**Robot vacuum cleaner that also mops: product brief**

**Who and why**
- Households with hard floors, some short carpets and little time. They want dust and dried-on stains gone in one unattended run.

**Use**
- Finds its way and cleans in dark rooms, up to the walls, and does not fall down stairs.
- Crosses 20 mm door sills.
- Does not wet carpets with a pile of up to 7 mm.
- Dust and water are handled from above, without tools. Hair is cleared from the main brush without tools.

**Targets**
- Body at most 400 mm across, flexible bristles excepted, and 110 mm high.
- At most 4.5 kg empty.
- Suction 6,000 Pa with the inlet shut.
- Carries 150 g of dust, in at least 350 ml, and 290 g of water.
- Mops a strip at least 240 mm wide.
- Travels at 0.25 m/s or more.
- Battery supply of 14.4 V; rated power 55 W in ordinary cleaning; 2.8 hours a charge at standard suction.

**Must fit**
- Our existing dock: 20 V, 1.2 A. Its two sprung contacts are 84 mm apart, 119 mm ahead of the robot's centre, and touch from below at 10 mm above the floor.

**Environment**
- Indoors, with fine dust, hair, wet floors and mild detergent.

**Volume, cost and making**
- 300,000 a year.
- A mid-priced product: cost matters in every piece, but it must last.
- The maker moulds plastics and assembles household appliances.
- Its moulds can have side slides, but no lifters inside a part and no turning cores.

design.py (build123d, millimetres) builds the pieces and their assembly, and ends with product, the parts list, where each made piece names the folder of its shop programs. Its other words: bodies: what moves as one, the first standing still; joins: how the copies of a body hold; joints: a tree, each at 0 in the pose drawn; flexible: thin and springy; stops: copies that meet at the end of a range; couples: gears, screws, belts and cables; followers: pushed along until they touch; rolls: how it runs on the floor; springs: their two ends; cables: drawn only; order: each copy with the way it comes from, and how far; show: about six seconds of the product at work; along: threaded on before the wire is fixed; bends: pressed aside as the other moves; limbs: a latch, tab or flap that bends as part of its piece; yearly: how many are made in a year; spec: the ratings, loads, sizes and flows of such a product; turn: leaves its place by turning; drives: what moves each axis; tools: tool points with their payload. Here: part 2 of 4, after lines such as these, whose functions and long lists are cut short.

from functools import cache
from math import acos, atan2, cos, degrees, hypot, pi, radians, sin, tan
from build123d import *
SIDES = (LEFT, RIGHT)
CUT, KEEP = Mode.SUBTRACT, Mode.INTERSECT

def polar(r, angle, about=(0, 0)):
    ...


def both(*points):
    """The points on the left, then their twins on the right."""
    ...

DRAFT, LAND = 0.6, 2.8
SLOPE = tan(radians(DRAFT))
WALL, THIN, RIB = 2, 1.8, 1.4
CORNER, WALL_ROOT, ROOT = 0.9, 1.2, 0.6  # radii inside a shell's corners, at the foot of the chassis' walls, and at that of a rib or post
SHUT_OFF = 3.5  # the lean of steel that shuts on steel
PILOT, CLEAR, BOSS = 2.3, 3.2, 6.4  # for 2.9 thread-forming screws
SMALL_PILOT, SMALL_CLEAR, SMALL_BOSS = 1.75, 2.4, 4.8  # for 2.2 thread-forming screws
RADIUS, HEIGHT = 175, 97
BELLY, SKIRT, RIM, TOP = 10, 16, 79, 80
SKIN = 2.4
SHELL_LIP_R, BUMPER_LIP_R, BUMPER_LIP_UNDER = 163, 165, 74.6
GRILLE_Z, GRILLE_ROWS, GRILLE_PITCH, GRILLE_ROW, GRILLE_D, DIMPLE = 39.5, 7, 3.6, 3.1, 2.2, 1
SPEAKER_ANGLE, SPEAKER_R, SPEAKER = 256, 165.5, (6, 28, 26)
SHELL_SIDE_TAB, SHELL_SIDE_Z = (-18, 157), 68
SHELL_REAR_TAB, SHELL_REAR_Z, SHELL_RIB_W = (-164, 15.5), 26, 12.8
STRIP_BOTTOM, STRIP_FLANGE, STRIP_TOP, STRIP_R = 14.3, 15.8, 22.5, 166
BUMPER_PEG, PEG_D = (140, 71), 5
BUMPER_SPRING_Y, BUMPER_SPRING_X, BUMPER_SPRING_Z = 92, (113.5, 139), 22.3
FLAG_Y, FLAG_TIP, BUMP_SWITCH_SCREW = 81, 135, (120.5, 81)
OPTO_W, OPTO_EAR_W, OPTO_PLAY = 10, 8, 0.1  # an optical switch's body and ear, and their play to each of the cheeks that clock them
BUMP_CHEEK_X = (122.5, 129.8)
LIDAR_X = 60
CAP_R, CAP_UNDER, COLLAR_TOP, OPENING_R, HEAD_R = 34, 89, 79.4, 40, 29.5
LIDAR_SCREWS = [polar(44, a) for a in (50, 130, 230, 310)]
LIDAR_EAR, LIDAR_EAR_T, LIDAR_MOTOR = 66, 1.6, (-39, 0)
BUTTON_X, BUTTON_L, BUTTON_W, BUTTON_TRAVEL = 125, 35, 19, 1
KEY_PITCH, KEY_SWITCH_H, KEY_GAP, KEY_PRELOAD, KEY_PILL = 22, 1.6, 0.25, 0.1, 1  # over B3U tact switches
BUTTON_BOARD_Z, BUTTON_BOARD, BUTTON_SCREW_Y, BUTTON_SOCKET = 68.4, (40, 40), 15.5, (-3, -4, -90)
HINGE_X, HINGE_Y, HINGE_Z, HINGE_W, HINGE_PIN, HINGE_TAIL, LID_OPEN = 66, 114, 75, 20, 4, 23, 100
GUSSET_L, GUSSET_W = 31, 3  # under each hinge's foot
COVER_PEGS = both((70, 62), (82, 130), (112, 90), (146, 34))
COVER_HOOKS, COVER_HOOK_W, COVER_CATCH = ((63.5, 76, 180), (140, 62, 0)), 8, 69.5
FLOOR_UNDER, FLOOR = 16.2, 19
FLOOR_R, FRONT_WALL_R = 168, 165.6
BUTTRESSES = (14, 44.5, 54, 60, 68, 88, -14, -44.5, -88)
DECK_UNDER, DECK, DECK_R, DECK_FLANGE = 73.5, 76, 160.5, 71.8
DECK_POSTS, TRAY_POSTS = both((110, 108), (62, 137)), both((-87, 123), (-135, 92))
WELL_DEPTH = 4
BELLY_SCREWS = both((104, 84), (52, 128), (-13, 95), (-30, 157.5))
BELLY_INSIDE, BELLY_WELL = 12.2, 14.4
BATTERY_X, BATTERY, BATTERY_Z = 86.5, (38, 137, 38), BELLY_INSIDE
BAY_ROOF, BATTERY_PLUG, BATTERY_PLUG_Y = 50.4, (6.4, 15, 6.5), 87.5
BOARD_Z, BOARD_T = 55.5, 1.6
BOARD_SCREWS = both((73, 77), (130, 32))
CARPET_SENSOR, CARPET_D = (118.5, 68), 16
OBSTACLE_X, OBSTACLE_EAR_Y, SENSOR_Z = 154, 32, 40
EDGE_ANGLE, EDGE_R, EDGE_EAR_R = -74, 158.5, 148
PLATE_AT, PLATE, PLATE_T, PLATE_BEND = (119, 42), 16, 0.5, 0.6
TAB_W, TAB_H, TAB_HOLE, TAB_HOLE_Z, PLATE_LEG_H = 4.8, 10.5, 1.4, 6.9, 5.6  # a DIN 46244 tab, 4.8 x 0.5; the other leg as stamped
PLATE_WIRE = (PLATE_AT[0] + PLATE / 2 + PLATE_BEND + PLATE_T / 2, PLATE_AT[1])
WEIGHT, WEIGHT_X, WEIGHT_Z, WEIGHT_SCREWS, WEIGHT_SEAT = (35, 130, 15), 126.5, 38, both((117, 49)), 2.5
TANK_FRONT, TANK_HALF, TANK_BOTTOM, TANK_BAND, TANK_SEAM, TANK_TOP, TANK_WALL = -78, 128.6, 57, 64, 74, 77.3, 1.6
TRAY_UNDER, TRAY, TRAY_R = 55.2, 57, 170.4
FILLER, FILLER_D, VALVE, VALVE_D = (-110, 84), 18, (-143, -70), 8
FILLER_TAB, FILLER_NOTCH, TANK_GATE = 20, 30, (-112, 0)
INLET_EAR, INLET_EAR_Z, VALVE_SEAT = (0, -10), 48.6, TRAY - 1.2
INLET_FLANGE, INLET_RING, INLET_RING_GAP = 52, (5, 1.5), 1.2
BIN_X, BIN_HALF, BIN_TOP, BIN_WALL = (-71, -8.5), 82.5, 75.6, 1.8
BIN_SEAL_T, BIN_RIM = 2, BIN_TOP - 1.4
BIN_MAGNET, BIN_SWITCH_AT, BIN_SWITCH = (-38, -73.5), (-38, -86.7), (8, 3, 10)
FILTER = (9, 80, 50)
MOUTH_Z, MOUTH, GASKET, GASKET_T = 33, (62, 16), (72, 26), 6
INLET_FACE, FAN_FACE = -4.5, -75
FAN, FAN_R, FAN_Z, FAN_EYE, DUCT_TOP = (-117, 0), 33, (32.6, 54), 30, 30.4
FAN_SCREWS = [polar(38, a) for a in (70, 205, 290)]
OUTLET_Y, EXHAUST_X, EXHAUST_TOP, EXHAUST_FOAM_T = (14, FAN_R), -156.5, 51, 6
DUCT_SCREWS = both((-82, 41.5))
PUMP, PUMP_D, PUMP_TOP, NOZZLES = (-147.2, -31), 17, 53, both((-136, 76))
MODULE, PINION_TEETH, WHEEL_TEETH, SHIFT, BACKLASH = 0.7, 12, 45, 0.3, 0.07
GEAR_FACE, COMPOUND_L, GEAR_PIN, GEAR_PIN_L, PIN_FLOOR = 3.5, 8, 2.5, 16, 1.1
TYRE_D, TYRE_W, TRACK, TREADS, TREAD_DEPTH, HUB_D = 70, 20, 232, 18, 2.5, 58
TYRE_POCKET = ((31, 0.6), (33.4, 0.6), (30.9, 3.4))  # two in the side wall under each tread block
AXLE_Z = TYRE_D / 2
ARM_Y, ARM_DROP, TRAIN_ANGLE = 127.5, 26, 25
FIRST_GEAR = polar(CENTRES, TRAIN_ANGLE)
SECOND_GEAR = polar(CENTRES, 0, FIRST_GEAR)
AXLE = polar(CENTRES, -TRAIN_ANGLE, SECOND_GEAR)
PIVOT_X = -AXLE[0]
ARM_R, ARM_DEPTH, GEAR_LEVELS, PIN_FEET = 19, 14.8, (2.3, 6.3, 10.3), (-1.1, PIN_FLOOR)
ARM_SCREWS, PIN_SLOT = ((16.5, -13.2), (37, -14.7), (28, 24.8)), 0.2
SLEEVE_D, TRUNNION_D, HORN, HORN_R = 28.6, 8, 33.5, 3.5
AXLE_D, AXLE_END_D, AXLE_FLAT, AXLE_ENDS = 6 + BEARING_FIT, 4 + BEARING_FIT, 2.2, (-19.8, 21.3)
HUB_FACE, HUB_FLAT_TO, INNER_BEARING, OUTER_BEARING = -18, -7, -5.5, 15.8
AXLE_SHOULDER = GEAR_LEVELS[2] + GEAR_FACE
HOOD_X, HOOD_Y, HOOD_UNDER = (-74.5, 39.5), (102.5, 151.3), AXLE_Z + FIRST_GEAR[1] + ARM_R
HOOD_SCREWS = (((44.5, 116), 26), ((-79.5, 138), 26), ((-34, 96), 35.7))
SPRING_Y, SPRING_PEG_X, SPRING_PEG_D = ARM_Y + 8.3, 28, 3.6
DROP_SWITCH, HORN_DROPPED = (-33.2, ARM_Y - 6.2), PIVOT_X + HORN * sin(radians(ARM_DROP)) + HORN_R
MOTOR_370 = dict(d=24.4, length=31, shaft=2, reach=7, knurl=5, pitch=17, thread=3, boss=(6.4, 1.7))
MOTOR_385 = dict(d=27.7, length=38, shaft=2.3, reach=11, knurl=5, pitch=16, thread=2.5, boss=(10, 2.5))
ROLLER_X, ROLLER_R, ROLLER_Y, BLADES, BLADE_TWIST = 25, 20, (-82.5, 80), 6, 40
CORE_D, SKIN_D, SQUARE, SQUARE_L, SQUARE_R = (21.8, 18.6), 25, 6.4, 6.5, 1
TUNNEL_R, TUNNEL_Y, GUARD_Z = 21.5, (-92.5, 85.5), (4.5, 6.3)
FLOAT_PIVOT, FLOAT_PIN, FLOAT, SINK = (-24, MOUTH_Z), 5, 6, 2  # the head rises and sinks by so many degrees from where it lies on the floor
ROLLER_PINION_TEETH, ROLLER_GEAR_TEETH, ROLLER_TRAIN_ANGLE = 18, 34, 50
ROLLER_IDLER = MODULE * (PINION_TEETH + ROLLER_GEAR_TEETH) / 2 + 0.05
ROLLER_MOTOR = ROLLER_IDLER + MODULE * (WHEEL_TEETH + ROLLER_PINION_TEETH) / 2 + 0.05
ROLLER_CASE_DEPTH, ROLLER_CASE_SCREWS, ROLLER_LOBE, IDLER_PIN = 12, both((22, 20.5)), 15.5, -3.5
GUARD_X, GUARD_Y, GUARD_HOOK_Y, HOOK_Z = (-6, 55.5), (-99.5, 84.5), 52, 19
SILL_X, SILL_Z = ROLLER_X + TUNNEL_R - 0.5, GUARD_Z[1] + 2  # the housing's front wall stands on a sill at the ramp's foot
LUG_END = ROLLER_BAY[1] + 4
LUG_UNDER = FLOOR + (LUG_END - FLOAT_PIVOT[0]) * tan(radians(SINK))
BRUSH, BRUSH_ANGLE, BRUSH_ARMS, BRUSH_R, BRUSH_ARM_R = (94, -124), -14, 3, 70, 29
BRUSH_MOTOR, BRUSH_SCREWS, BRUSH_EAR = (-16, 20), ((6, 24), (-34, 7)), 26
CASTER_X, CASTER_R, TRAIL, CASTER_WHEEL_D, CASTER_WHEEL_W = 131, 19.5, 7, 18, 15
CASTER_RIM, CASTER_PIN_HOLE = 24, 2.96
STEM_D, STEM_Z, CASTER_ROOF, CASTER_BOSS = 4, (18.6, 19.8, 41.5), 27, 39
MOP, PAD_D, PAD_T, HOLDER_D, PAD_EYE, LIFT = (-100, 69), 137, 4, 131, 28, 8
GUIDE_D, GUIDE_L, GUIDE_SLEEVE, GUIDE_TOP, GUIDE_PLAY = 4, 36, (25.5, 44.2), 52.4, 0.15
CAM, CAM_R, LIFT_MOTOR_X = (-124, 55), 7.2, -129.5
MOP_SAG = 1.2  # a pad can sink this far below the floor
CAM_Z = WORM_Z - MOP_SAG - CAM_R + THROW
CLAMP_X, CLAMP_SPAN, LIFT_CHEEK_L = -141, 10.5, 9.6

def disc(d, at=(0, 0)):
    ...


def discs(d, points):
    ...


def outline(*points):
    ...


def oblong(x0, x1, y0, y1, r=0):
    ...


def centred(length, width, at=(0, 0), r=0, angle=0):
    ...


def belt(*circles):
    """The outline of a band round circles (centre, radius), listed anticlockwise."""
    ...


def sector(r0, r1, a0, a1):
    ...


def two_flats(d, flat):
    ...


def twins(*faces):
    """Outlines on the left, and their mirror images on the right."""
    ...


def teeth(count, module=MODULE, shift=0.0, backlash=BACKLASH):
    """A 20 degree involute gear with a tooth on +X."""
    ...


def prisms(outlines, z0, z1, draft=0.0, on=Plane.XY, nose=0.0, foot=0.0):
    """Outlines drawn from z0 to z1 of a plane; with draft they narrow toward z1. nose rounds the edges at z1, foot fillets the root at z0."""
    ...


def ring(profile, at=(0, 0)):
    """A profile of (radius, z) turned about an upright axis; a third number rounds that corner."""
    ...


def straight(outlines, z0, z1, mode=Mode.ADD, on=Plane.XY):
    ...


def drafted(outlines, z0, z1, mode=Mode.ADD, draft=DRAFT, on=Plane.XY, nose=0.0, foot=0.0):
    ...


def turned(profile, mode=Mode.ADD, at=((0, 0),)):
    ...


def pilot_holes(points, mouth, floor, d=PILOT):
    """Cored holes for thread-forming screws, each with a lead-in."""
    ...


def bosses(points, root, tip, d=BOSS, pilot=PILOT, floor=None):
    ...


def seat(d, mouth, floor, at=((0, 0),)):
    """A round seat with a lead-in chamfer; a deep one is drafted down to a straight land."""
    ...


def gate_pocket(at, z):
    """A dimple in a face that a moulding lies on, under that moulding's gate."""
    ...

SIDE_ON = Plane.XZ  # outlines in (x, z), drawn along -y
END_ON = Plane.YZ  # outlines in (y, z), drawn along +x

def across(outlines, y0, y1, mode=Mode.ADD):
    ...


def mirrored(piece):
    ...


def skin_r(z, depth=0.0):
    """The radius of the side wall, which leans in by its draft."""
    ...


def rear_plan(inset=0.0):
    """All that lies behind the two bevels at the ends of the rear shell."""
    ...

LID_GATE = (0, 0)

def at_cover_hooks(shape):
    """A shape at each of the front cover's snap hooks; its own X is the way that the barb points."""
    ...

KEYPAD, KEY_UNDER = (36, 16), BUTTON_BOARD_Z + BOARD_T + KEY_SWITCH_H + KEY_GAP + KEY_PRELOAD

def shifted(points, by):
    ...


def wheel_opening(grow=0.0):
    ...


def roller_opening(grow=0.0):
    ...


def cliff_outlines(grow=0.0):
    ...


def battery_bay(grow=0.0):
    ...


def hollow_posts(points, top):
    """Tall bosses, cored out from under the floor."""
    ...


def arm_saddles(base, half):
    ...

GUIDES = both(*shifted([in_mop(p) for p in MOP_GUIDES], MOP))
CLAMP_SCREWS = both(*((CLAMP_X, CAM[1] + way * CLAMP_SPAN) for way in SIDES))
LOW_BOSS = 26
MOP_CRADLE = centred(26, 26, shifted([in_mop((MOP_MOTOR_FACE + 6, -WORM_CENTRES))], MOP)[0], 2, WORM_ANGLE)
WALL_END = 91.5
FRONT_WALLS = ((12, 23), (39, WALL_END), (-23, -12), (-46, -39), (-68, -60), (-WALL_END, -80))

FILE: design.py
@cache
def make_chassis():
    plate = (disc(2 * skin_r(FLOOR, SKIN + 0.3)) & rear_plan(WALL + 0.5)) + disc(2 * SHELL_LIP_R) + (disc(2 * FLOOR_R) & oblong(-1, 200, -200, 200))
    bumper_notch = oblong(130.2, 160, FLAG_Y - 1.5, 98)
    with BuildPart() as chassis:
        straight(plate - twins(wheel_opening(), oblong(-64, -50, ARM_Y - 0.1, ARM_Y + ARM_DEPTH + THIN + 0.1), bumper_notch) - roller_opening(), FLOOR_UNDER, FLOOR)
        # The wall behind the bumper, lower before the sensors
        drafted([sector(FRONT_WALL_R - 3.1, FRONT_WALL_R, *span) for span in FRONT_WALLS], FLOOR, DECK_FLANGE, foot=WALL_ROOT)
        drafted([sector(FRONT_WALL_R - 2, FRONT_WALL_R - 0.3, *span) for span in ((-12.5, 12.5), (22.5, 28), (-28, -22.5), (-80.5, -67.5))], FLOOR, SENSOR_Z - 6, foot=ROOT)
        drafted([centred(9, 2.3, polar(FRONT_WALL_R - 5.5, a), angle=a) for a in BUTTRESSES], FLOOR, DECK_FLANGE - 10, foot=ROOT)
        # The rim inside the rear shell, the ribs round the caster, and the walls between the compartments
        drafted(sector(169.7, 171.7, 100, 249), FLOOR, FLOOR + 3.5)
        drafted([sector(155.6, 158.2, -8.5, 8.5), *twins(oblong(152, 164.5, 7, 9.4), oblong(150, 163, 17, 19.4))], FLOOR, FLOOR + 15, foot=ROOT)
        drafted(twins(oblong(100, 162, 24.2, 26.4)), FLOOR, WEIGHT_Z, foot=ROOT)
        drafted([oblong(58.7, 60.9, *span) for span in ((-98, -30), (-10, 10), (30, 42))], FLOOR, FLOOR + 20, foot=ROOT)
        drafted([oblong(94.5, 97, 70, 133.5), oblong(44, 95, 106, 108.5)], FLOOR, FLOOR + 30, foot=ROOT)
        # The wall of the exhaust chamber behind both grilles, with a notch for the blower's outlet and a drain
        drafted(oblong(EXHAUST_X - 2.2, EXHAUST_X, -RADIUS, RADIUS) & disc(2 * skin_r(FLOOR, SKIN + 0.5)), FLOOR, EXHAUST_TOP, foot=WALL_ROOT)
        drafted(oblong(EXHAUST_X - 3, EXHAUST_X + 1, OUTLET_Y[0] - 0.15, OUTLET_Y[1] + 0.15), FAN_Z[0] - 0.15, EXHAUST_TOP, CUT, -DRAFT)
        straight(disc(3, (EXHAUST_X - 7, 0)), FLOOR_UNDER, FLOOR, CUT)
        # The walls' fillets end at the floor's edge
        straight(disc(2 * RADIUS) - plate - sector(SHELL_LIP_R - 1, FRONT_WALL_R + 0.1, -WALL_END - 0.05, WALL_END + 0.05), FLOOR_UNDER, FLOOR + WALL_ROOT, CUT)
        # Battery bay and caster well, open below
        drafted(battery_bay(WALL), FLOOR, BAY_ROOF + WALL, nose=CORNER + WALL, foot=WALL_ROOT)
        drafted(centred(4, 18, (CASTER_X - CASTER_R - 2.5, 0)), FLOOR, CASTER_ROOF + WALL)
        drafted(disc(2 * CASTER_R + 6.6, (CASTER_X, 0)), FLOOR, CASTER_ROOF + WALL, draft=1, foot=ROOT)
        drafted(disc(8.4, (CASTER_X, 0)), CASTER_ROOF + WALL, CASTER_BOSS, draft=1, foot=WALL_ROOT)
        drafted(battery_bay(), FLOOR_UNDER, BAY_ROOF, CUT, nose=CORNER)
        drafted(disc(2 * CASTER_R + 2.6, (CASTER_X, 0)), FLOOR_UNDER, CASTER_ROOF, CUT, 1, nose=CORNER)
        seat(STEM_D + 0.2, CASTER_ROOF, CASTER_BOSS, [(CASTER_X, 0)])
        # Posts and bosses
        hollow_posts(DECK_POSTS, DECK_UNDER - WELL_DEPTH)
        hollow_posts(TRAY_POSTS, TRAY_UNDER - WELL_DEPTH)
        hollow_posts(both(SHELL_SIDE_TAB), SHELL_SIDE_Z)
        hollow_posts(BOARD_SCREWS, BOARD_Z)
        hollow_posts([*both((OBSTACLE_X, OBSTACLE_EAR_Y)), polar(EDGE_EAR_R, EDGE_ANGLE)], SENSOR_Z)
        hollow_posts(shifted(FAN_SCREWS, FAN), FAN_Z[0])
        hollow_posts(both(HOOD_SCREWS[2][0]), HOOD_SCREWS[2][1])
        hollow_posts(CLAMP_SCREWS, CAM_Z + 5)
        hollow_posts(shifted([INLET_EAR], VALVE), INLET_EAR_Z)
        drafted(discs(12.8, WEIGHT_SCREWS), FLOOR, WEIGHT_Z, foot=WALL_ROOT)
        drafted(discs(9, WEIGHT_SCREWS), FLOOR_UNDER, WEIGHT_Z - WEIGHT_SEAT, CUT)
        straight(discs(4.3, WEIGHT_SCREWS), WEIGHT_Z - WEIGHT_SEAT, WEIGHT_Z, CUT)
        low = both(SHELL_REAR_TAB, BUMP_SWITCH_SCREW, HOOD_SCREWS[0][0], HOOD_SCREWS[1][0]) + DUCT_SCREWS + shifted(BRUSH_SCREWS, BRUSH)
        bosses(low, FLOOR, LOW_BOSS, floor=FLOOR_UNDER + 1)
        drafted(discs(BOSS, BELLY_SCREWS), FLOOR, LOW_BOSS + 0.5)
        pilot_holes(BELLY_SCREWS, FLOOR_UNDER, LOW_BOSS - 1)
        # Lower halves of the wheel arms' bearings, and the forks of the roller housing's pivots
        x, z = FLOAT_PIVOT
        fork = prisms(oblong(x - 5.5, x + 5.5, 88.7, 91.7), FLOOR, HOOD_SCREWS[2][1], DRAFT)[0]
        fork -= prisms(belt(((x, z), FLOAT_PIN / 2 + 0.15), ((x, z + 6), FLOAT_PIN / 2 + 0.3)), -80, -100, on=SIDE_ON)[0]
        add([s for solid in (*arm_saddles(FLOOR, 16.4), fork) for s in (solid, solid.mirror(Plane.XZ))])
        # Mops: spindle holes, guide pin bosses, lift motor cradles and water nozzles
        straight(discs(16, both(MOP)), FLOOR_UNDER, FLOOR, CUT)
        straight(twins(disc(27, MOP), MOP_CRADLE), FLOOR, FLOOR - 1, CUT)
        straight(twins(centred(5, 16, CAM)), FLOOR, FLOOR - 1.5, CUT)
        drafted(twins(centred(1.6, 5, (CAM[0] + 3.3, CAM[1] - 1))), FLOOR, CAM_Z - 2)  # keeps the cam on its shaft
        drafted(discs(8, GUIDES), FLOOR, GUIDE_SLEEVE[0] - MOP_SAG - 0.4)
        seat(GUIDE_D - 0.04, GUIDE_SLEEVE[0] - MOP_SAG - 0.4, FLOOR, GUIDES)
        for x in (LIFT_MOTOR_X - 4, LIFT_MOTOR_X - 19):
            drafted(twins(centred(1.8, 16, (x, CAM[1]))), FLOOR, CAM_Z + 3)
        straight(twins(centred(30, 12.1, (CLAMP_X, CAM[1]))), CAM_Z - 5, CAM_Z + 3, CUT)
        drafted(twins(*(centred(1.8, 8, (x, CAM[1])) for x in (LIFT_MOTOR_X + 0.9, LIFT_MOTOR_X - 24.9))), FLOOR, CAM_Z - 2.5)
        turned([(0, FLOOR), (2, FLOOR), (1.85, 25), (0, 25)], at=NOZZLES)
        drafted(discs(1.8, NOZZLES), FLOOR_UNDER, 25, CUT)
        # Cheeks that keep each bumper switch's slot in line with its flag
        cheek = oblong(*BUMP_CHEEK_X, OPTO_W / 2 + OPTO_PLAY, OPTO_W / 2 + OPTO_PLAY + WALL)
        drafted(twins(*(Pos(0, FLAG_Y) * face for face in twins(cheek))), FLOOR, FLOOR + LAND, nose=ROOT)
        # Seats of the bought units, and the ribs that place the bin
        drafted([*cliff_outlines(RIB), disc(CARPET_D + 2 * RIB, CARPET_SENSOR), disc(PUMP_D + 2 * RIB, PUMP)], FLOOR, FLOOR + 6)
        drafted(twins(sector(161.6, FRONT_WALL_R - 1, 73.6, 80.4)), FLOOR, FLOOR + 6)
        straight([*cliff_outlines(0.1), disc(CARPET_D + 0.2, CARPET_SENSOR), disc(PUMP_D + 0.2, PUMP)], FLOOR, FLOOR + 6, CUT)
        straight([*cliff_outlines(-1), disc(CARPET_D - 2, CARPET_SENSOR), disc(14, BRUSH), *(centred(5.6, 9.4, at, 1) for at in both(PLATE_WIRE)),
                  centred(7, 26, (BATTERY_X, 92), 1)], FLOOR_UNDER, FLOOR, CUT)
        speaker = polar(SPEAKER_R, SPEAKER_ANGLE)
        drafted(centred(SPEAKER[0] + 3.2, SPEAKER[1] + 3.2, speaker, 1, SPEAKER_ANGLE), FLOOR, GRILLE_Z - 8)
        drafted(centred(SPEAKER[0] - 1, SPEAKER[1] - 3, speaker, 0, SPEAKER_ANGLE), GRILLE_Z - 8, FLOOR, CUT)
        straight(centred(SPEAKER[0] + 0.2, SPEAKER[1] + 0.2, speaker, 0, SPEAKER_ANGLE), GRILLE_Z - 8, GRILLE_Z - SPEAKER[2] / 2, CUT)
        x = BUMPER_SPRING_X[0]
        drafted(twins(oblong(x - 1.8, 130, BUMPER_SPRING_Y - 5, BUMPER_SPRING_Y + 5) - oblong(x, 140, BUMPER_SPRING_Y - 3.4, BUMPER_SPRING_Y + 3.4)), FLOOR, LOW_BOSS)
        drafted(twins(oblong(-64, -32, BIN_HALF, BIN_HALF + 2.5), oblong(BIN_X[0] - 2.5, BIN_X[0], 47, 70)), FLOOR, FLOOR + 30, foot=ROOT)
        straight(centred(BIN_SWITCH[0] + 2 * RIB, BIN_SWITCH[1] + 2 * RIB, BIN_SWITCH_AT), FLOOR, FLOOR + LAND)
        straight(centred(BIN_SWITCH[0] + 0.2, BIN_SWITCH[1] + 0.2, BIN_SWITCH_AT), FLOOR, FLOOR + LAND, CUT)
        gate_pocket((BIN_MIDDLE, 0), FLOOR)
    return chassis.part


def bin_plan(inset=0.0):
    return oblong(BIN_X[0] + inset, BIN_X[1] - inset, inset - BIN_HALF, BIN_HALF - inset, 6 - inset)


def tray_plan(grow=0.0):
    return oblong(-200, TANK_FRONT + 0.5 + grow, -TANK_HALF - 0.5 - grow, TANK_HALF + 0.5 + grow, 5.5 + grow)


def floated(point):
    """Where a point (x, z) of the roller housing lies when the housing has risen to its stop."""
    dx, dz = point[0] - FLOAT_PIVOT[0], point[1] - FLOAT_PIVOT[1]
    return polar(hypot(dx, dz), degrees(atan2(dz, dx)) + FLOAT, FLOAT_PIVOT)


def wells(points, under, depth=WELL_DEPTH, d=7):
    """Sunk seats for screw heads in a plate whose underside is at under."""
    drafted(discs(d + 3.4, points), under, under - depth)
    drafted(discs(d, points), under + 2.5, under - depth + WALL, CUT)
    straight(discs(CLEAR, points), under - depth, under, CUT)


@cache
def make_deck():
    turret = shifted(LIDAR_SCREWS, (LIDAR_X, 0))
    with BuildPart() as deck:
        straight(disc(2 * DECK_R), DECK_UNDER, DECK)
        straight(sector(DECK_R - WALL, FLOOR_R - 0.3, -90, 90), DECK_FLANGE, DECK_FLANGE + WALL)
        drafted([sector(60, DECK_R - 1, a - 0.4, a + 0.4) & oblong(100, 200, -200, 200) for a in (-29, -19, 19, 29)] + twins(oblong(-4, 20, 40, 41.6), oblong(-70, 36, 99, 100.6)),
                DECK_UNDER, DECK_UNDER - 2.5)
        # The tank's tray
        drafted(tray_plan(THIN) & disc(2 * DECK_R), DECK_UNDER, TRAY_UNDER)
        drafted(tray_plan(), DECK, TRAY, CUT)
        straight(disc(2 * TRAY_R) & oblong(-200, -90, -TANK_HALF, TANK_HALF), TRAY_UNDER, TRAY)
        gate_pocket(TANK_GATE, TRAY)
        gate_pocket(LID_GATE, DECK)
        straight(disc(VALVE_D + 7.5, VALVE), TRAY_UNDER, VALVE_SEAT - THIN)
        straight(disc(10, VALVE), TRAY_UNDER, INLET_FLANGE + INLET_RING_GAP)
        straight(disc(VALVE_D + 4.5, VALVE), TRAY, VALVE_SEAT, CUT)
        seat(5.2, INLET_FLANGE + INLET_RING_GAP, VALVE_SEAT, [VALVE])
        straight(twins(MOP_CRADLE & oblong(-200, TANK_FRONT - 2, 0, 200)), TRAY_UNDER, TRAY_UNDER + 0.5, CUT)
        # Sockets for the tops of the mops' guide pins, and the collar that holds the pump's head
        straight(discs(7.6, GUIDES), TRAY_UNDER, GUIDE_TOP)
        seat(GUIDE_D + 0.2, GUIDE_TOP, TRAY_UNDER, GUIDES)
        straight(disc(8, PUMP) - disc(5, PUMP), TRAY_UNDER, PUMP_TOP + 0.2)
        drafted(centred(18.4, 18.4, PUMP, 4) - centred(15.3, 15.3, PUMP, 3), TRAY_UNDER, PUMP_TOP - 1.8)
        # The bin's well, the turret's opening and the keypad's
        drafted(bin_plan(-2), DECK_UNDER, DECK_UNDER - 6)
        drafted([bin_plan(-0.4), centred(BIN_HOOK_W + 7, 2 * BIN_HALF + 7.4, (BIN_MIDDLE, 0))], DECK, DECK_UNDER - 6, CUT)
        straight([disc(2 * HEAD_R + 4, (LIDAR_X, 0)), centred(KEY_PITCH + 8, 11, (BUTTON_X, 0), 5)], DECK_UNDER, DECK, CUT)
        wells(DECK_POSTS, DECK_UNDER)
        wells(TRAY_POSTS, TRAY_UNDER)
        wells(turret, DECK_UNDER, DECK_UNDER - LIDAR_EAR - WALL, 6.4)
        straight(centred(KEYPAD[0] + 3, KEYPAD[1] + 3, (BUTTON_X, 0), 4.5) - centred(KEYPAD[0] + 0.2, KEYPAD[1] + 0.2, (BUTTON_X, 0), 3), DECK_UNDER, BUTTON_BOARD_Z + BOARD_T + 0.2)
        bosses(both((BUTTON_X, BUTTON_SCREW_Y)), DECK_UNDER, BUTTON_BOARD_Z + BOARD_T, SMALL_BOSS, SMALL_PILOT, DECK)
        straight(discs(7, COVER_PEGS), DECK_UNDER, DECK_UNDER - 2)
        seat(4.1, DECK, DECK_UNDER - 2, COVER_PEGS)
        drafted(at_cover_hooks(centred(5.6, COVER_HOOK_W + 3.6, (-1.1, 0))), DECK_UNDER, COVER_CATCH)
        drafted(at_cover_hooks(centred(2.6, COVER_HOOK_W + 0.6, (-1.1, 0))), DECK, COVER_CATCH, CUT)
        # Cradles and slots of the lid's hinges, and the roller housing's upper stop
        cradle = HINGE_W / 2 + HINGE_PIN + 0.3
        straight(twins(centred(8, 2 * cradle + 3.4, (HINGE_X, HINGE_Y))), DECK_UNDER, HINGE_Z - 3.6)
        drafted(twins(*(centred(50, WALL, (HINGE_X - 6, HINGE_Y + way * (HINGE_W / 2 + 1.3))) for way in SIDES)), DECK_UNDER, DECK_UNDER - 7)
        for side in SIDES:
            across(belt(((HINGE_X, HINGE_Z), HINGE_PIN / 2 + 0.1), ((HINGE_X, HINGE_Z + 3), HINGE_PIN / 2 + 0.2)), side * HINGE_Y - cradle, side * HINGE_Y + cradle, CUT)
        straight(twins(oblong(HINGE_X - 17.4, HINGE_X + 11, HINGE_Y - HINGE_W / 2 - 0.3, HINGE_Y + HINGE_W / 2 + 0.3)), HINGE_Z - 4, DECK, CUT)
        straight(twins(oblong(HINGE_X - GUSSET_L - 0.4, HINGE_X, HINGE_Y - GUSSET_W / 2 - 0.3, HINGE_Y + GUSSET_W / 2 + 0.3)), DECK_UNDER, DECK, CUT)
        x, z = floated(polar(ROLLER_MOTOR, ROLLER_TRAIN_ANGLE, (ROLLER_X, ROLLER_R)))
        straight(centred(10, 1.6, (x, TUNNEL_Y[1] + ROLLER_CASE_DEPTH + THIN / 2)), DECK_UNDER, z + ROLLER_LOBE)
    return deck.part


def belly_plan(inset=0.0):
    return oblong(-58 + inset, 200, -200, 200) - discs(PAD_D + 5 + 2 * inset, both(MOP))


@cache
def make_bottom_cover():
    inside, edge = BELLY_INSIDE, STRIP_BOTTOM - 0.2
    with BuildPart() as cover:
        turned([(0, BELLY), (150, BELLY), (158, BELLY + 0.9), (165, edge - 1.5), (165, edge), (162.5, edge), (157.6, inside + 0.7), (149.8, inside), (0, inside)])
        straight(belly_plan(), BELLY, FLOOR_UNDER, KEEP)
        # Walls up to the chassis along the rear edge and round the openings
        pan = belly_plan(1.6) - twins(wheel_opening(1.6)) - roller_opening(1.6) - disc(2 * CASTER_R + 6, (CASTER_X, 0))
        drafted((disc(2 * 157) - discs(PAD_D + 5, both(MOP)) - oblong(-200, -58, -200, 200)) - pan, inside, FLOOR_UNDER)
        drafted([*twins(wheel_opening()), roller_opening(), disc(2 * CASTER_R + 2.8, (CASTER_X, 0)), disc(27, BRUSH)], FLOOR_UNDER, BELLY, CUT)
        straight([*cliff_outlines(0.5), disc(CARPET_D + 1, CARPET_SENSOR)], BELLY, FLOOR_UNDER, CUT)
        drafted(cliff_outlines(2), BELLY, BELLY + 1.6, CUT, 45)
        # Screw wells, the bumper's guide pegs and the charging plates' slots
        drafted(discs(9.8, BELLY_SCREWS), inside, FLOOR_UNDER)
        drafted(discs(6.6, BELLY_SCREWS), BELLY, BELLY_WELL, CUT)
        straight(discs(CLEAR, BELLY_SCREWS), BELLY_WELL, FLOOR_UNDER, CUT)
        turned([(1.2, inside), (PEG_D / 2 + 1, inside), (PEG_D / 2 + 1, edge), (PEG_D / 2, edge), (PEG_D / 2, FLOOR_UNDER), (1.2, FLOOR_UNDER)], at=both(BUMPER_PEG))
        straight([centred(PLATE + 2.6, PLATE + 0.4, at) for at in both(PLATE_AT)], BELLY, BELLY + PLATE_T, CUT)
        straight([centred(1.4, TAB_W + 0.3, (x + way * (PLATE / 2 + 0.55), y)) for x, y in both(PLATE_AT) for way in SIDES], BELLY, inside, CUT)
    return cover.part


def plate_half(way, height, top):
    """Half of the charging plate's section: a band that is bent round a slab of that height, and ends at top."""
    end = PLATE / 2 + PLATE_BEND
    band = oblong(-end - PLATE_T, end + PLATE_T, 0, height + PLATE_T, PLATE_BEND + PLATE_T) - oblong(-end, end, PLATE_T, height, PLATE_BEND)
    return band & oblong(0, way * PLATE, -1, top)


@cache
def plate_blank(folded=False):
    half, cover = PLATE / 2, BELLY_INSIDE - BELLY
    fold = PLATE_LEG_H - cover + PLATE_BEND - pi / 2 * (PLATE_BEND + PLATE_T / 2)
    leg = plate_half(-1, cover, TAB_H) - oblong(fold - half, 1, 1, TAB_H) if folded else plate_half(-1, 2 * TAB_H, PLATE_LEG_H)
    with BuildPart() as plate:
        across([plate_half(1, 2 * TAB_H, TAB_H), leg], -TAB_W / 2, TAB_W / 2)
        straight(oblong(1 - half, half - 1, -half, half, 1), 0, PLATE_T)
        straight(disc(TAB_HOLE, (0, TAB_HOLE_Z)), half, PLATE, CUT, END_ON)
    return plate.part


def make_charging_plate():
    """A contact face with two legs through the bottom cover: one is folded over to hold it, the other is the tab for the lead."""
    return plate_blank(folded=True)


WEIGHT_HOLES = [(10, (CASTER_X, 0)), *((8, at) for at in BOARD_SCREWS if at[0] > BATTERY_X)]


@cache
def make_nose_weight():
    """Flat bar over the caster, as mopping robots carry: it keeps the caster loaded with a full tank and raised pads."""
    with BuildPart() as weight:
        straight(centred(*WEIGHT[:2], (WEIGHT_X, 0)), 0, WEIGHT[2])
        straight([*(disc(d, at) for d, at in WEIGHT_HOLES), *discs(4, WEIGHT_SCREWS)], 0, WEIGHT[2], CUT)
    return weight.part


# Bin and air path


def mouth(size=MOUTH):
    return centred(*size, (0, MOUTH_Z), 3)


BIN_MIDDLE, BIN_FLOOR = sum(BIN_X) / 2, FLOOR + BIN_WALL
BIN_INSET = BIN_WALL + (BIN_TOP - BIN_FLOOR) * SLOPE  # of the inner walls, at the floor
FILTER_SEAL_T, FILTER_SEAL_W, FILTER_GAP, FILTER_GUIDE = 5, 4, 3.6, 32
FILTER_X = BIN_X[0] + BIN_INSET + FILTER_GAP
BIN_HOOK_W, BIN_CATCH = 14, BIN_TOP - 11
FLAP, FLAP_T, FLAP_ROOT = (MOUTH[0] + 6, MOUTH[1] + 8), 0.5, 5


@cache
def make_bin():
    with BuildPart() as tub:
        drafted(bin_plan(), BIN_TOP, FLOOR)
        chamfer(tub.edges().group_by(Axis.Z)[0], 1.7)
        drafted(twins(centred(BIN_HOOK_W, 2.4, (BIN_MIDDLE, BIN_HALF))), BIN_TOP, BIN_CATCH)
        drafted(bin_plan(BIN_WALL), BIN_TOP, BIN_FLOOR, CUT, nose=CORNER)
        straight(mouth(), BIN_X[0] - 1, BIN_X[0] + 3, CUT, END_ON)
        straight(mouth(), BIN_X[1] - 3, BIN_X[1] + 1, CUT, END_ON)
        # Guides that the filter slides down in; their lips press it on its seal
        x, y = FILTER_X + FILTER[0] + 0.05, FILTER[1] / 2 + 0.2
        guide = outline((BIN_X[0] + 0.9, y), (x, y), (x, y - 3), (x + 2.2, y - 3), (x + 2.2, y + 2.2), (BIN_X[0] + 0.9, y + 2.2))
        drafted(twins(guide), BIN_FLOOR, BIN_FLOOR + FILTER_GUIDE)
        fillet(tub.edges(Select.NEW).filter_by(lambda edge: abs(edge.center().Y) > y + 1.5), ROOT)
        # Room for the lid's seal, and the seat of the magnet that tells the robot that the bin is in
        straight(centred(2 * RADIUS, 2 * RADIUS), BIN_RIM, BIN_TOP, CUT)
        drafted(disc(9, BIN_MAGNET), BIN_FLOOR, BIN_FLOOR + 3)
        seat(6.15, BIN_FLOOR + 3, BIN_FLOOR, [BIN_MAGNET])
    return tub.part


def bin_hook_wedge(bottom):
    """The lid's hooks and their windows narrow downward, so that the mould's halves shut along their sides."""
    return prisms(twins(centred(BIN_HOOK_W + 1.6, 10, (BIN_MIDDLE, BIN_HALF + 4.4))), BIN_TOP + BIN_WALL, bottom, SHUT_OFF)


def bin_hook_windows(bottom):
    within = prisms(centred(100, 2 * BIN_HALF + 3, (BIN_MIDDLE, 0)), BIN_TOP + BIN_WALL, bottom, DRAFT)[0]
    return [wedge & within for wedge in bin_hook_wedge(bottom)]

@cache
def make_bin_lid():
    """It carries the bin by its grip, so it hooks under a lug at each end; a thumb springs the hooks off."""
    top, barb, filter_top = BIN_TOP + BIN_WALL, BIN_CATCH - 0.15, BIN_FLOOR + FILTER[2]
    grip = centred(26, 60, (BIN_MIDDLE + 8, 0), 6.7)
    hook = [(1, BIN_TOP), (3.1, BIN_TOP), (2.95, barb - 2.6), (1.7, barb - 2.6), (0.35, barb - 0.6), (0.35, barb), (1, barb)]
    with BuildPart() as lid:
        straight([bin_plan(), centred(BIN_HOOK_W + 6, 2 * BIN_HALF + 6.2, (BIN_MIDDLE, 0), 1.5)], BIN_TOP, top)
        straight(bin_plan(BIN_WALL + 0.2) - bin_plan(2 * BIN_WALL), BIN_TOP, BIN_TOP - LAND)
        for side, wedge in zip(SIDES, bin_hook_wedge(barb - 3)):
            add(wedge & prisms(outline(*((side * (BIN_HALF + u), z) for u, z in hook)), *BIN_X, on=END_ON)[0])
        add(bin_hook_windows(barb), mode=CUT)
        # A rib that holds the filter down, and two fins that wedge its top edge on the seal
        drafted(centred(RIB, 60, (FILTER_X + FILTER[0] / 2, 0)), BIN_TOP, filter_top + 0.3, foot=ROOT)
        x = FILTER_X + FILTER[0] - FILTER[2] * SLOPE + 0.1
        fin = prisms(outline((x - 0.05, BIN_TOP), (x, filter_top - 1.5), (x + 2, filter_top - 4), (x + 4, filter_top - 4), (x + 6, BIN_TOP)), -50, 50, on=SIDE_ON)[0]
        add([fin & slab for slab in prisms(twins(centred(40, WALL, (x, 25))), BIN_TOP, filter_top - 5, DRAFT)])
        drafted(grip, BIN_TOP, BIN_TOP - 9, nose=CORNER + BIN_WALL, foot=CORNER)
        hollows = [centred(10.5, 56.6, (grip.center().X + way * 6.1, 0), 5) for way in SIDES]
        drafted(hollows, top, BIN_TOP - 9 + BIN_WALL, CUT, nose=CORNER)
    return lid.part


BIN_SEAL = (BIN_X[1] - BIN_X[0], 2 * BIN_HALF, 6)
BIN_SEAL_HOLE = (BIN_SEAL[0] - 2 * BIN_WALL, BIN_SEAL[1] - 2 * BIN_WALL, BIN_SEAL[2] - BIN_WALL)


@cache
def make_bin_seal():
    """Stuck under the lid, round its lip; the hooks squeeze it by 30% on the bin's rim."""
    with BuildPart() as seal:
        with BuildSketch():
            RectangleRounded(*BIN_SEAL)
            RectangleRounded(*BIN_SEAL_HOLE, mode=CUT)
        extrude(amount=BIN_SEAL_T)
    return seal.part


@cache
def make_filter_seal():
    with BuildPart() as seal:
        with BuildSketch():
            RectangleRounded(*FILTER[1:], 1)
            RectangleRounded(FILTER[1] - 2 * FILTER_SEAL_W, FILTER[2] - 2 * FILTER_SEAL_W, 1, mode=CUT)
        extrude(amount=FILTER_SEAL_T)
    return seal.part


@cache
def make_bin_flap():
    """Stuck on by its upper edge, it hangs over the inlet until the air lifts it."""
    with BuildPart() as flap:
        with BuildSketch():
            RectangleRounded(*FLAP, 2)
        extrude(amount=FLAP_T)
    return flap.part


GASKET_EDGE, GASKET_HOLE = (GASKET[0] + 2, GASKET[1], 5), (MOUTH[0], MOUTH[1] - 2, 3)
FAN_GASKET_D, FAN_GASKET_T = FAN_EYE + 14, 3


@cache
def make_mouth_gasket():
    with BuildPart() as gasket:
        with BuildSketch():
            RectangleRounded(*GASKET_EDGE)
            RectangleRounded(*GASKET_HOLE, mode=CUT)
        extrude(amount=GASKET_T)
    return gasket.part


@cache
def make_fan_gasket():
    with BuildPart() as gasket:
        with BuildSketch():
            Circle(FAN_GASKET_D / 2)
            Circle(FAN_EYE / 2, mode=CUT)
        extrude(amount=FAN_GASKET_T)
    return gasket.part


def duct_plan(inset=0.0):
    corner = GASKET[0] / 2 - 2
    return belt((FAN, 24 - inset), ((FAN_FACE - 4.4, -corner), 4 - inset), ((FAN_FACE - 4.4, corner), 4 - inset))


@cache
def make_fan_duct():
    top = MOUTH_Z + GASKET[1] / 2 + 1
    with BuildPart() as duct:
        drafted(duct_plan(), FLOOR, DUCT_TOP, nose=1.8)
        drafted(oblong(FAN_FACE - 8.2, FAN_FACE - 0.6, -36, 36, 2.8), DUCT_TOP - 2, top, nose=1.8)
        back = FAN_FACE - 8.15 - CORNER
        across(oblong(back, back + 2, DUCT_TOP - 1, DUCT_TOP + CORNER) - disc(2 * CORNER + 0.04, (back, DUCT_TOP + CORNER)), -33, 33)  # the fillet behind the mouth's riser
        straight(oblong(FAN_FACE - 1.5, FAN_FACE, -35, 35), FLOOR, top)
        straight(twins(belt((DUCT_SCREWS[0], 3.6), ((DUCT_SCREWS[0][0], 36), 3.4))), LOW_BOSS, LOW_BOSS + WALL)
        drafted(duct_plan(1.6), FLOOR, DUCT_TOP - 1.6, CUT, nose=CORNER)
        drafted(oblong(FAN_FACE - 6.6, FAN_FACE - 2.2, -34.4, 34.4, 1.2), DUCT_TOP - 3, top - 1.6, CUT, nose=CORNER)
        straight(mouth(), FAN_FACE - 3, FAN_FACE + 1, CUT, END_ON)
        straight([disc(FAN_EYE, FAN), *discs(CLEAR, DUCT_SCREWS)], LOW_BOSS, DUCT_TOP, CUT)
    return duct.part


def exhaust_foam_edge():
    """Along the chamber's wall and round the inside of the rear shell, with a notch at each of the shell's ribs."""
    r, rib = skin_r(TRAY_UNDER, SKIN), SHELL_REAR_TAB[1]
    end = degrees(acos((3 - EXHAUST_X) / r))
    left = [(EXHAUST_X, polar(r, end)[1]), *(polar(r, 180 - end + k * (end - 7.5) / 8) for k in range(9)), (-TRAY_R + 0.4, rib + 6.5), (-TRAY_R + 0.4, rib - 6.5), polar(r, 177.2), polar(r, 179)]
    return left + [(x, -y) for x, y in left[::-1]]


@cache
def make_exhaust_foam():
    """Stuck under the tank's tray: it shuts the top of the exhaust chamber and deadens the blower's noise."""
    with BuildPart() as foam:
        straight(outline(*exhaust_foam_edge()), 0, EXHAUST_FOAM_T)
    return foam.part


# Gears


def gear_blank(count, face, hub_d, shift):
    """Teeth on a rim, with a web half as thick between rim and hub."""
    straight(teeth(count, shift=shift), 0, face)
    web = disc(MODULE * (count - 8)) - disc(hub_d)
    straight(web, 0, face / 4, CUT)
    straight(web, face * 3 / 4, face, CUT)


def pinion(count, shaft):
    with BuildPart() as gear:
        straight(teeth(count, shift=SHIFT), 0, GEAR_FACE + 0.5)
        seat(shaft - 0.02, 0, GEAR_FACE + 0.5)
    return gear.part


@cache
def make_wheel_pinion():
    return pinion(PINION_TEETH, MOTOR_370["shaft"])


@cache
def make_roller_pinion():
    return pinion(ROLLER_PINION_TEETH, MOTOR_385["shaft"])


@cache
def make_compound_gear():
    with BuildPart() as gear:
        gear_blank(WHEEL_TEETH, GEAR_FACE, 11, -SHIFT)
        straight(teeth(PINION_TEETH, shift=SHIFT), GEAR_FACE, COMPOUND_L)
        seat(GEAR_PIN + 0.15, 0, COMPOUND_L)
    return gear.part


def axle_gear_teeth():
    return teeth(WHEEL_TEETH, shift=-SHIFT)


def axle_gear_bore():
    return two_flats(AXLE_D - 0.04, AXLE_FLAT)


@cache
def make_axle_gear():
    """Sintered steel, since the whole torque of the wheel passes through its two short flats."""
    with BuildPart() as gear:
        straight(axle_gear_teeth(), 0, GEAR_FACE)
        straight(axle_gear_bore(), 0, GEAR_FACE, CUT)
    return gear.part


@cache
def make_roller_gear():
    """The last gear of the roller's drive; its hub runs in a 6801 bearing and has the roller's square socket."""
    with BuildPart() as gear:
        gear_blank(ROLLER_GEAR_TEETH, 4, 14.4, -SHIFT)
        turned([(0, 0), (7.2, 0), (7.2, -1), (6.01, -1), (6.01, -6), (5.7, -6.3), (0, -6.3)])
        drafted(centred(SQUARE + 0.4, SQUARE + 0.4, r=SQUARE_R + 0.2), -6.3, 2, CUT, nose=CORNER)
    return gear.part


# Wheel modules


def arm_outline(inset=0.0):
    return belt(((0, 0), SLEEVE_D / 2 + 0.5 - inset), *((at, ARM_R - inset) for at in (AXLE, SECOND_GEAR, FIRST_GEAR)))


def horn_outline():
    return belt(((0, 10), 6), ((0, HORN), HORN_R))


def motor_screws(motor, angle):
    return [polar(way * motor["pitch"] / 2, angle + 90) for way in SIDES]


@cache
def make_right_arm_case():
    with BuildPart() as case:
        drafted(arm_outline(), ARM_DEPTH, 0)
        straight(horn_outline(), 0, THIN)
        drafted(arm_outline(1.6), ARM_DEPTH, THIN, CUT, nose=CORNER)
        drafted(disc(SPRING_PEG_D + 0.1, (0, HORN)), THIN, ARM_DEPTH + THIN, foot=ROOT)
        bosses(ARM_SCREWS, THIN, ARM_DEPTH, SMALL_BOSS, SMALL_PILOT, THIN + 2)
        # The sleeve round the motor is the arm's inner pivot
        turned([(0, 0), (SLEEVE_D / 2 + 0.03, 0), (SLEEVE_D / 2 - 0.03, -3), (SLEEVE_D / 2 - 0.5, -4), (0, -4)])
        seat(MOTOR_370["d"] + 0.4, -4, 0)
        straight([disc(MOTOR_370["boss"][0] + 0.1), *discs(CLEAR, motor_screws(MOTOR_370, TRAIN_ANGLE))], 0, THIN, CUT)
        # Gear pins and the seat of the 686 bearing
        straight(disc(5.2, FIRST_GEAR), 0, PIN_FEET[0] - PIN_FLOOR)
        for at, level, foot in zip((FIRST_GEAR, SECOND_GEAR), GEAR_LEVELS, PIN_FEET):
            drafted(disc(5.8, at), THIN, level - 0.1)
            seat(GEAR_PIN - 0.03, level - 0.1, foot, [at])
        drafted(disc(17, AXLE), 0, INNER_BEARING)
        seat(12.97, INNER_BEARING, INNER_BEARING + 5, [AXLE])
        straight(disc(10.5, AXLE), -1, THIN, CUT)
    return case.part


@cache
def make_right_arm_cover():
    face, pin_ends = ARM_DEPTH + THIN, [foot + GEAR_PIN_L + 0.1 for foot in PIN_FEET]
    with BuildPart() as cover:
        straight(arm_outline() + horn_outline(), ARM_DEPTH, face)
        straight((arm_outline(1.7) - arm_outline(2.9)) & oblong(-20, 5, -30, 30), ARM_DEPTH, ARM_DEPTH - 1.2)
        straight([*discs(SMALL_CLEAR, ARM_SCREWS), disc(SPRING_PEG_D + 0.2, (0, HORN))], ARM_DEPTH, face, CUT)
        turned([(2.2, face), (TRUNNION_D / 2 + 0.03, face), (TRUNNION_D / 2 - 0.03, face + 3), (TRUNNION_D / 2 - 0.5, face + 3.8), (2.3, face + 3.8)])
        straight(disc(5.8, SECOND_GEAR), face, pin_ends[1] + PIN_FLOOR)
        # The second gear's pin places the cover; the first's only clocks it, in a slot along the line of the pins
        mouths = [level + COMPOUND_L + 0.2 for level in GEAR_LEVELS[:2]]
        for at, z in zip((FIRST_GEAR, SECOND_GEAR), mouths):
            drafted(disc(5.8, at), ARM_DEPTH, z)
        seat(GEAR_PIN + 0.05, mouths[1], pin_ends[1], [SECOND_GEAR])
        slot = [belt(*((polar(way * PIN_SLOT, 0, FIRST_GEAR), (GEAR_PIN + 0.05) / 2 + lead) for way in SIDES)) for lead in (0, 0.3)]
        drafted(slot[0], pin_ends[0], mouths[0], CUT, -DRAFT)
        drafted(slot[1], mouths[0], mouths[0] + 0.4, CUT, 45)
        drafted(disc(13, AXLE), face, OUTER_BEARING + 4)
        seat(8.97, OUTER_BEARING + 4, OUTER_BEARING, [AXLE])
        straight(disc(7.2, AXLE), ARM_DEPTH, face, CUT)
    return cover.part


@cache
def make_left_arm_case():
    return mirrored(make_right_arm_case())


@cache
def make_left_arm_cover():
    return mirrored(make_right_arm_cover())


AXLE_GROOVES = ((4, HUB_FACE - 0.8, HUB_FACE), (3.2, OUTER_BEARING + 4, OUTER_BEARING + 4.7))  # for DIN 6799 clips


@cache
def make_axle():
    (start, end), r, small = AXLE_ENDS, AXLE_D / 2, AXLE_END_D / 2
    with BuildPart() as axle:
        turned([(0, start), (r - 0.3, start), (r, start + 0.3), (r, AXLE_SHOULDER - 0.3), (r - 0.3, AXLE_SHOULDER), (small, AXLE_SHOULDER), (small, end - 0.3), (small - 0.3, end), (0, end)])
        for d, z0, z1 in AXLE_GROOVES:
            straight(disc(8) - disc(d), z0, z1, CUT)
        for z0, z1 in ((start, HUB_FLAT_TO), (GEAR_LEVELS[2], AXLE_SHOULDER)):
            straight([oblong(way * AXLE_FLAT, way * 4, -4, 4) for way in SIDES], z0, z1, CUT)
    return axle.part


TYRE_Z = TRACK / 2 - ARM_Y
HUB_KEYS = [centred(2.4, 2.4, polar(HUB_D / 2, a), angle=a) for a in range(0, 360, 60)]


@cache
def make_wheel_hub():
    inner, outer, web = TYRE_Z - TYRE_W / 2, TYRE_Z + TYRE_W / 2, HUB_FACE + WALL
    rim, crest = HUB_D - 2 * THIN - 0.4, web + 7
    with BuildPart() as hub:
        for end in (inner, outer):
            drafted([disc(HUB_D), *HUB_KEYS], HUB_FACE, end)
        drafted(disc(rim), inner, HUB_FACE, CUT, nose=CORNER)
        drafted(disc(rim), outer, crest, CUT)
        turned([(0, crest), (5.3, crest), (5.25, INNER_BEARING - 1), (4, INNER_BEARING - 1), (4, INNER_BEARING), (0, INNER_BEARING)])
        # Six pockets leave the ribs
        pockets = disc(rim - 2 * (outer - crest) * SLOPE) - disc(10.6) - [centred(30, RIB - 0.15, polar(16, a), angle=a) for a in range(30, 360, 60)]
        drafted([pocket.fillet_2d(1.2, pocket.vertices()) for pocket in pockets.faces()], crest, web, CUT, nose=CORNER)
        bore = two_flats(AXLE_D - 0.08, AXLE_FLAT - 0.04)
        straight(bore, HUB_FACE, HUB_FACE + LAND, CUT)
        drafted(bore, HUB_FACE + LAND, HUB_FLAT_TO - 0.2, CUT, -DRAFT)
        seat(AXLE_D + 0.2, INNER_BEARING, HUB_FLAT_TO - 0.2)
    return hub.part


@cache
def make_tyre():
    r, step = TYRE_D / 2, 360 / TREADS
    with BuildPart() as tyre:
        straight(disc(TYRE_D - 2 * TREAD_DEPTH), -TYRE_W / 2, TYRE_W / 2)
        for way in SIDES:
            blocks = [sector(r - TREAD_DEPTH - 1, r, a - 0.3 * step, a + 0.3 * step) for a in (step * (k + way / 4) for k in range(TREADS))]
            straight(blocks, 0, way * TYRE_W / 2)
            pockets = [Rot(Z=step * (k + way / 4)) * pocket for k in range(TREADS) for pocket in twins(outline(*TYRE_POCKET))]
            straight(pockets, way * TYRE_W / 2, way * (TYRE_W / 2 - LAND), CUT)
        straight([disc(HUB_D - 1.2), *HUB_KEYS], -TYRE_W / 2, TYRE_W / 2, CUT)
    return tyre.part


def hood_plan(inset=0.0):
    (x0, x1), (y0, y1) = HOOD_X, HOOD_Y
    return outline((x0 + inset, y0 + inset), (x1 - inset, y0 + inset), (x1 - inset, 132 - inset), (33 - inset, 132 - inset), (33 - inset, 143 - inset), (23 - inset, 143 - inset),
                   (23 - inset, y1 - inset), (x0 + inset, y1 - inset))


def hood_wall(inset):
    """The plan with its corners rounded, so that the wall runs evenly round them."""
    plan, hollow = hood_plan(inset), {(33 - inset, 132 - inset), (23 - inset, 143 - inset)}
    for r, inward in ((1.5 + THIN - inset, False), (CORNER + inset, True)):
        corners = [v for v in hood_plan(inset).vertices() if any(hypot(v.X - x, v.Y - y) < 0.01 for x, y in hollow) == inward]
        plan = plan.fillet_2d(r, [v for v in plan.vertices() if any(v.distance_to(corner) < 0.01 for corner in corners)])
    return plan


def hood_ears():
    (front, _), (rear, _), (inner, _) = HOOD_SCREWS
    return [oblong(HOOD_X[1] - 1, front[0] + 4, front[1] - 4, front[1] + 4), oblong(rear[0] - 4, HOOD_X[0] + 1, rear[1] - 4, rear[1] + 4),
            oblong(inner[0] - 4.5, FLOAT_PIVOT[0] + 5, 89, HOOD_Y[0] + 1)]


def motor_notch():
    """In the hood's inner wall; its edges lean, so that the mould's halves shut along them."""
    return prisms(centred(28.6, 12, (PIVOT_X, HOOD_Y[0])), FLOOR, AXLE_Z + 13.5, SHUT_OFF)[0]


DROP_SWITCH_SCREWS = [(DROP_SWITCH[0] + 1.5, DROP_SWITCH[1] + way * 3.25) for way in SIDES]


@cache
def make_left_wheel_hood():
    roof = HOOD_UNDER + THIN
    horn_stop = HORN_DROPPED - 0.1

    def arch(inset):
        drum = prisms(disc(TYRE_D + 6.4 - 2 * inset, (0, AXLE_Z)), -90, -140, on=SIDE_ON)[0]
        cap = (drum & prisms(oblong(-40, 40, HOOD_Y[0] + 0.6 + inset, ARM_Y + 1.2 - inset), HOOD_UNDER - 1, TOP, DRAFT)[0]).solid()
        return cap.fillet(CORNER + THIN - inset, cap.edges().filter_by(GeomType.LINE, reverse=True))

    with BuildPart() as hood:
        drafted(hood_wall(0), FLOOR, roof, nose=CORNER + THIN)
        add(arch(0))
        for ear, (at, z) in zip(hood_ears(), HOOD_SCREWS):
            straight(ear - disc(CLEAR, at), z, z + WALL)
            fillet(hood.edges(Select.NEW).filter_by(Plane.XY), CORNER)
        drafted(hood_wall(THIN), FLOOR, HOOD_UNDER, CUT, nose=CORNER)
        add(arch(1.7), mode=CUT)
        add(motor_notch(), mode=CUT)
        add(arm_saddles(HOOD_UNDER, 17.4))
        straight(oblong(PIVOT_X + 7, PIVOT_X + 20, ARM_Y - 4, ARM_Y + 1), AXLE_Z - 1, AXLE_Z + 11.5, CUT)  # room for the first gear's boss
        # Slots for the arm's horn and its spring; the horn meets the wide slot's end when the wheel has dropped
        straight([oblong(PIVOT_X - 5, horn_stop, ARM_Y - 0.1, ARM_Y + ARM_DEPTH + THIN + 0.1), oblong(horn_stop - 1, 21, SPRING_Y - 4.5, SPRING_Y + 4.5)], HOOD_UNDER, roof, CUT)
        drafted(disc(SPRING_PEG_D + 0.1, (SPRING_PEG_X, SPRING_Y)), roof, DECK_UNDER - 0.2, foot=ROOT)
        drafted(oblong(PIVOT_X - 6, horn_stop + 2, 144.5, 145.8), roof, roof + 5)  # keeps the mop's leads off the horn
        drafted(discs(SMALL_BOSS, DROP_SWITCH_SCREWS), HOOD_UNDER, HOOD_UNDER - 5.5)
        pilot_holes(DROP_SWITCH_SCREWS, roof, HOOD_UNDER - 5.5, SMALL_PILOT)
    return hood.part


@cache
def make_right_wheel_hood():
    return mirrored(make_left_wheel_hood())


# Caster


@cache
def make_caster_fork():
    roof, half = STEM_Z[1], CASTER_WHEEL_W / 2 + 0.3
    with BuildPart() as fork:
        turned([(0, 5), (11, 5), (15, 6.5), (18, 9.5), (CASTER_R - 0.2, 13.5), (CASTER_R, CASTER_RIM), (CASTER_R - 1.6, CASTER_RIM), (CASTER_R - 1.8, 13.8), (16.6, 10.4), (14, 7.9), (10.7, 6.7), (0, 6.7)])
        box = prisms(oblong(-TRAIL - 12, 6, -half - 1.7, half + 1.7), 6, roof + THIN, DRAFT)[0]
        ribs = prisms(oblong(-TRAIL - 2.8, -TRAIL + 2.8, -CASTER_R, CASTER_R), 6, CASTER_WHEEL_D / 2 + 2.8, DRAFT)[0]
        add((box + ribs) & ring([(0, 6), (12, 6), (15, 7.5), (17.4, 10), (CASTER_R - 0.8, 13.6), (CASTER_R - 0.8, CASTER_RIM), (0, CASTER_RIM)]))
        drafted(disc(8), roof + THIN, CASTER_ROOF)
        drafted(oblong(-TRAIL - CASTER_WHEEL_D / 2 - 0.6, 4.3, -half - 0.1, half + 0.1, 3.5), 5, roof, CUT)
        seat(STEM_D - 0.05, roof, CASTER_ROOF)
        across(disc(CASTER_PIN_HOLE, (-TRAIL, CASTER_WHEEL_D / 2)), -CASTER_R, CASTER_R, CUT)
    return fork.part


@cache
def make_caster_wheel():
    r, half = CASTER_WHEEL_D / 2, CASTER_WHEEL_W / 2
    with BuildPart() as wheel:
        with BuildSketch(Plane.XZ):
            with BuildLine():
                crown = ThreePointArc((r - 1.8, -half), (r, 0), (r - 1.8, half))
                Polyline(crown @ 1, (r - 3.2, half), (r - 3.4, 1), (3.3, 1), (3.2, half), (1.68, half), (1.6, 0), (1.68, -half), (3.2, -half), (3.3, -1), (r - 3.4, -1), (r - 3.2, -half), crown @ 0)
            make_face()
        revolve(axis=Axis.Z)
    return wheel.part


# A split wire ring keeps the caster in; it closes into the stem's groove when a hand pulls the caster out for cleaning
STEM_HEAD_D, STEM_RING = 6.6, (4.5, 0.5)
STEM_GROOVE = (3.2, CASTER_BOSS - 0.1, CASTER_BOSS + 0.7)


def stem_profile():
    (bottom, neck, top), r = STEM_Z, STEM_D / 2
    return [(0, bottom), (STEM_HEAD_D / 2 - 0.2, bottom), (STEM_HEAD_D / 2, bottom + 0.2), (STEM_HEAD_D / 2, neck), (r, neck), (r, top - 0.4), (r - 0.4, top), (0, top)]


@cache
def make_caster_stem():
    with BuildPart() as stem:
        turned(stem_profile())
        straight(disc(6) - disc(STEM_GROOVE[0]), *STEM_GROOVE[1:], CUT)
    return stem.part


# Roller module


def tunnel(r, bottom):
    """The section of the roller's tunnel: an arch on legs that spread by the draft."""
    return belt(((ROLLER_X, ROLLER_R), r), ((ROLLER_X, ROLLER_R - 60), r + 0.6)) & oblong(-20, 70, bottom, 60)


def in_roller_train(point):
    """A point along the roller's gear train and across it, as (x, z) of the robot."""
    return polar(point[1], ROLLER_TRAIN_ANGLE + 90, polar(point[0], ROLLER_TRAIN_ANGLE, (ROLLER_X, ROLLER_R)))


HOLDER_BORE, HOLDER_L, PIVOT_ARM_UNDER = 11, 13, 29
HOOK_X = [ROLLER_X + way * (TUNNEL_R + THIN + 0.1) for way in (-1, 1)]


def pivot_slab(side, top):
    """The drafted slab that a pivot arm is cut from."""
    return prisms(centred(60, 2.7, (-10, side * (TUNNEL_Y[1] - 1.35))), FLOOR, top, DRAFT)[0]


def housing_holes():
    """In the driven end: for the gear case's bearing boss, its pin boss and its screws."""
    return [disc(25.2, (ROLLER_X, ROLLER_R)) + disc(7.4, in_roller_train((ROLLER_IDLER - 0.6, 0))), *discs(SMALL_CLEAR, map(in_roller_train, ROLLER_CASE_SCREWS))]


@cache
def make_roller_housing():
    (y0, y1), bottom, axis = TUNNEL_Y, GUARD_Z[1], (ROLLER_X, ROLLER_R)
    ears = [in_roller_train(p) for p in ROLLER_CASE_SCREWS]
    with BuildPart() as housing:
        across(tunnel(TUNNEL_R + THIN, bottom), y0 - 1, y1)
        drafted(oblong(-20, 70, y0 - 0.2, 100), bottom, 60, KEEP)
        straight(oblong(SILL_X - 0.2, 70, -100, 100), bottom, SILL_Z, CUT)
        # Throat and its flange, pivot arms, and the ears that carry the gear case
        drafted(oblong(INLET_FACE - 1 + THIN, ROLLER_X, -MOUTH[0] / 2 - 2, MOUTH[0] / 2 + 2), MOUTH_Z - MOUTH[1] / 2 - THIN, MOUTH_Z + MOUTH[1] / 2 + THIN)
        drafted(oblong(INLET_FACE - 1, INLET_FACE + WALL, -GASKET_EDGE[0] / 2, GASKET_EDGE[0] / 2), MOUTH_Z - GASKET[1] / 2, MOUTH_Z + GASKET[1] / 2)
        straight(oblong(-20, INLET_FACE, -50, 50), 0, 60, CUT)
        across(outline((1.8, FLOOR), (3, FLOOR), (3, 24), (-1, 24), (-1, 23.2)), -MOUTH[0] / 2 - 2, MOUTH[0] / 2 + 2)
        x, z = FLOAT_PIVOT
        arm = outline((x - 4.5, PIVOT_ARM_UNDER), (-10, PIVOT_ARM_UNDER), (0, FLOOR), (8, FLOOR), (8, z + 4.5), (x - 2, z + 4.5), (x - 4.5, z + 2))
        for side in SIDES:
            add(pivot_slab(side, z + 5) & prisms(arm, -100, 100, on=SIDE_ON)[0])
            across(disc(FLOAT_PIN + 2.4, FLOAT_PIVOT), side * (y1 - 1), side * 88.4)
            across(disc(FLOAT_PIN, FLOAT_PIVOT), side * y1, side * 92.5)
        for ear in ears:
            slab = prisms(oblong(-20, 70, y1 - WALL - ear[1] * SLOPE, 100), 0, 60, DRAFT)[0]
            add(slab & prisms(belt((ear, 4), (axis, 12)), -80, -y1, on=SIDE_ON)[0])
        # Lugs that land on the chassis when the head has sunk below the floor, and the ledges for the guard's hooks
        straight(twins(oblong(ROLLER_X, LUG_END, 14, 26)), LUG_UNDER, LUG_UNDER + WALL)
        straight([centred(2, 16, (x, side * GUARD_HOOK_Y)) for x in HOOK_X for side in SIDES], HOOK_Z - 2, HOOK_Z)
        room = prisms(tunnel(TUNNEL_R, 0), 100, -100, on=SIDE_ON)[0]
        add(room & prisms(oblong(-20, 70, y0 + THIN, y1 - THIN), bottom - 1, 60, DRAFT)[0], mode=CUT)
        drafted(mouth(), INLET_FACE, ROLLER_X, CUT, on=END_ON)
        across(housing_holes(), y1 - 4, y1, CUT)
        across(belt((axis, HOLDER_BORE / 2 + 0.05), ((ROLLER_X, 0), HOLDER_BORE / 2 + 0.4)), y0 - 1, y0 + 3, CUT)
    return housing.part


def roller_case_outline(inset=0.0):
    body = belt(((0, 0), 15 - inset), ((ROLLER_IDLER, 0), 19 - inset)) + belt(((ROLLER_IDLER, 0), 19 - inset), ((ROLLER_MOTOR, 0), ROLLER_LOBE - inset))
    return body if inset else body + discs(8, ROLLER_CASE_SCREWS)


ROLLER_MOTOR_SCREWS = shifted(motor_screws(MOTOR_385, 0), (ROLLER_MOTOR, 0))
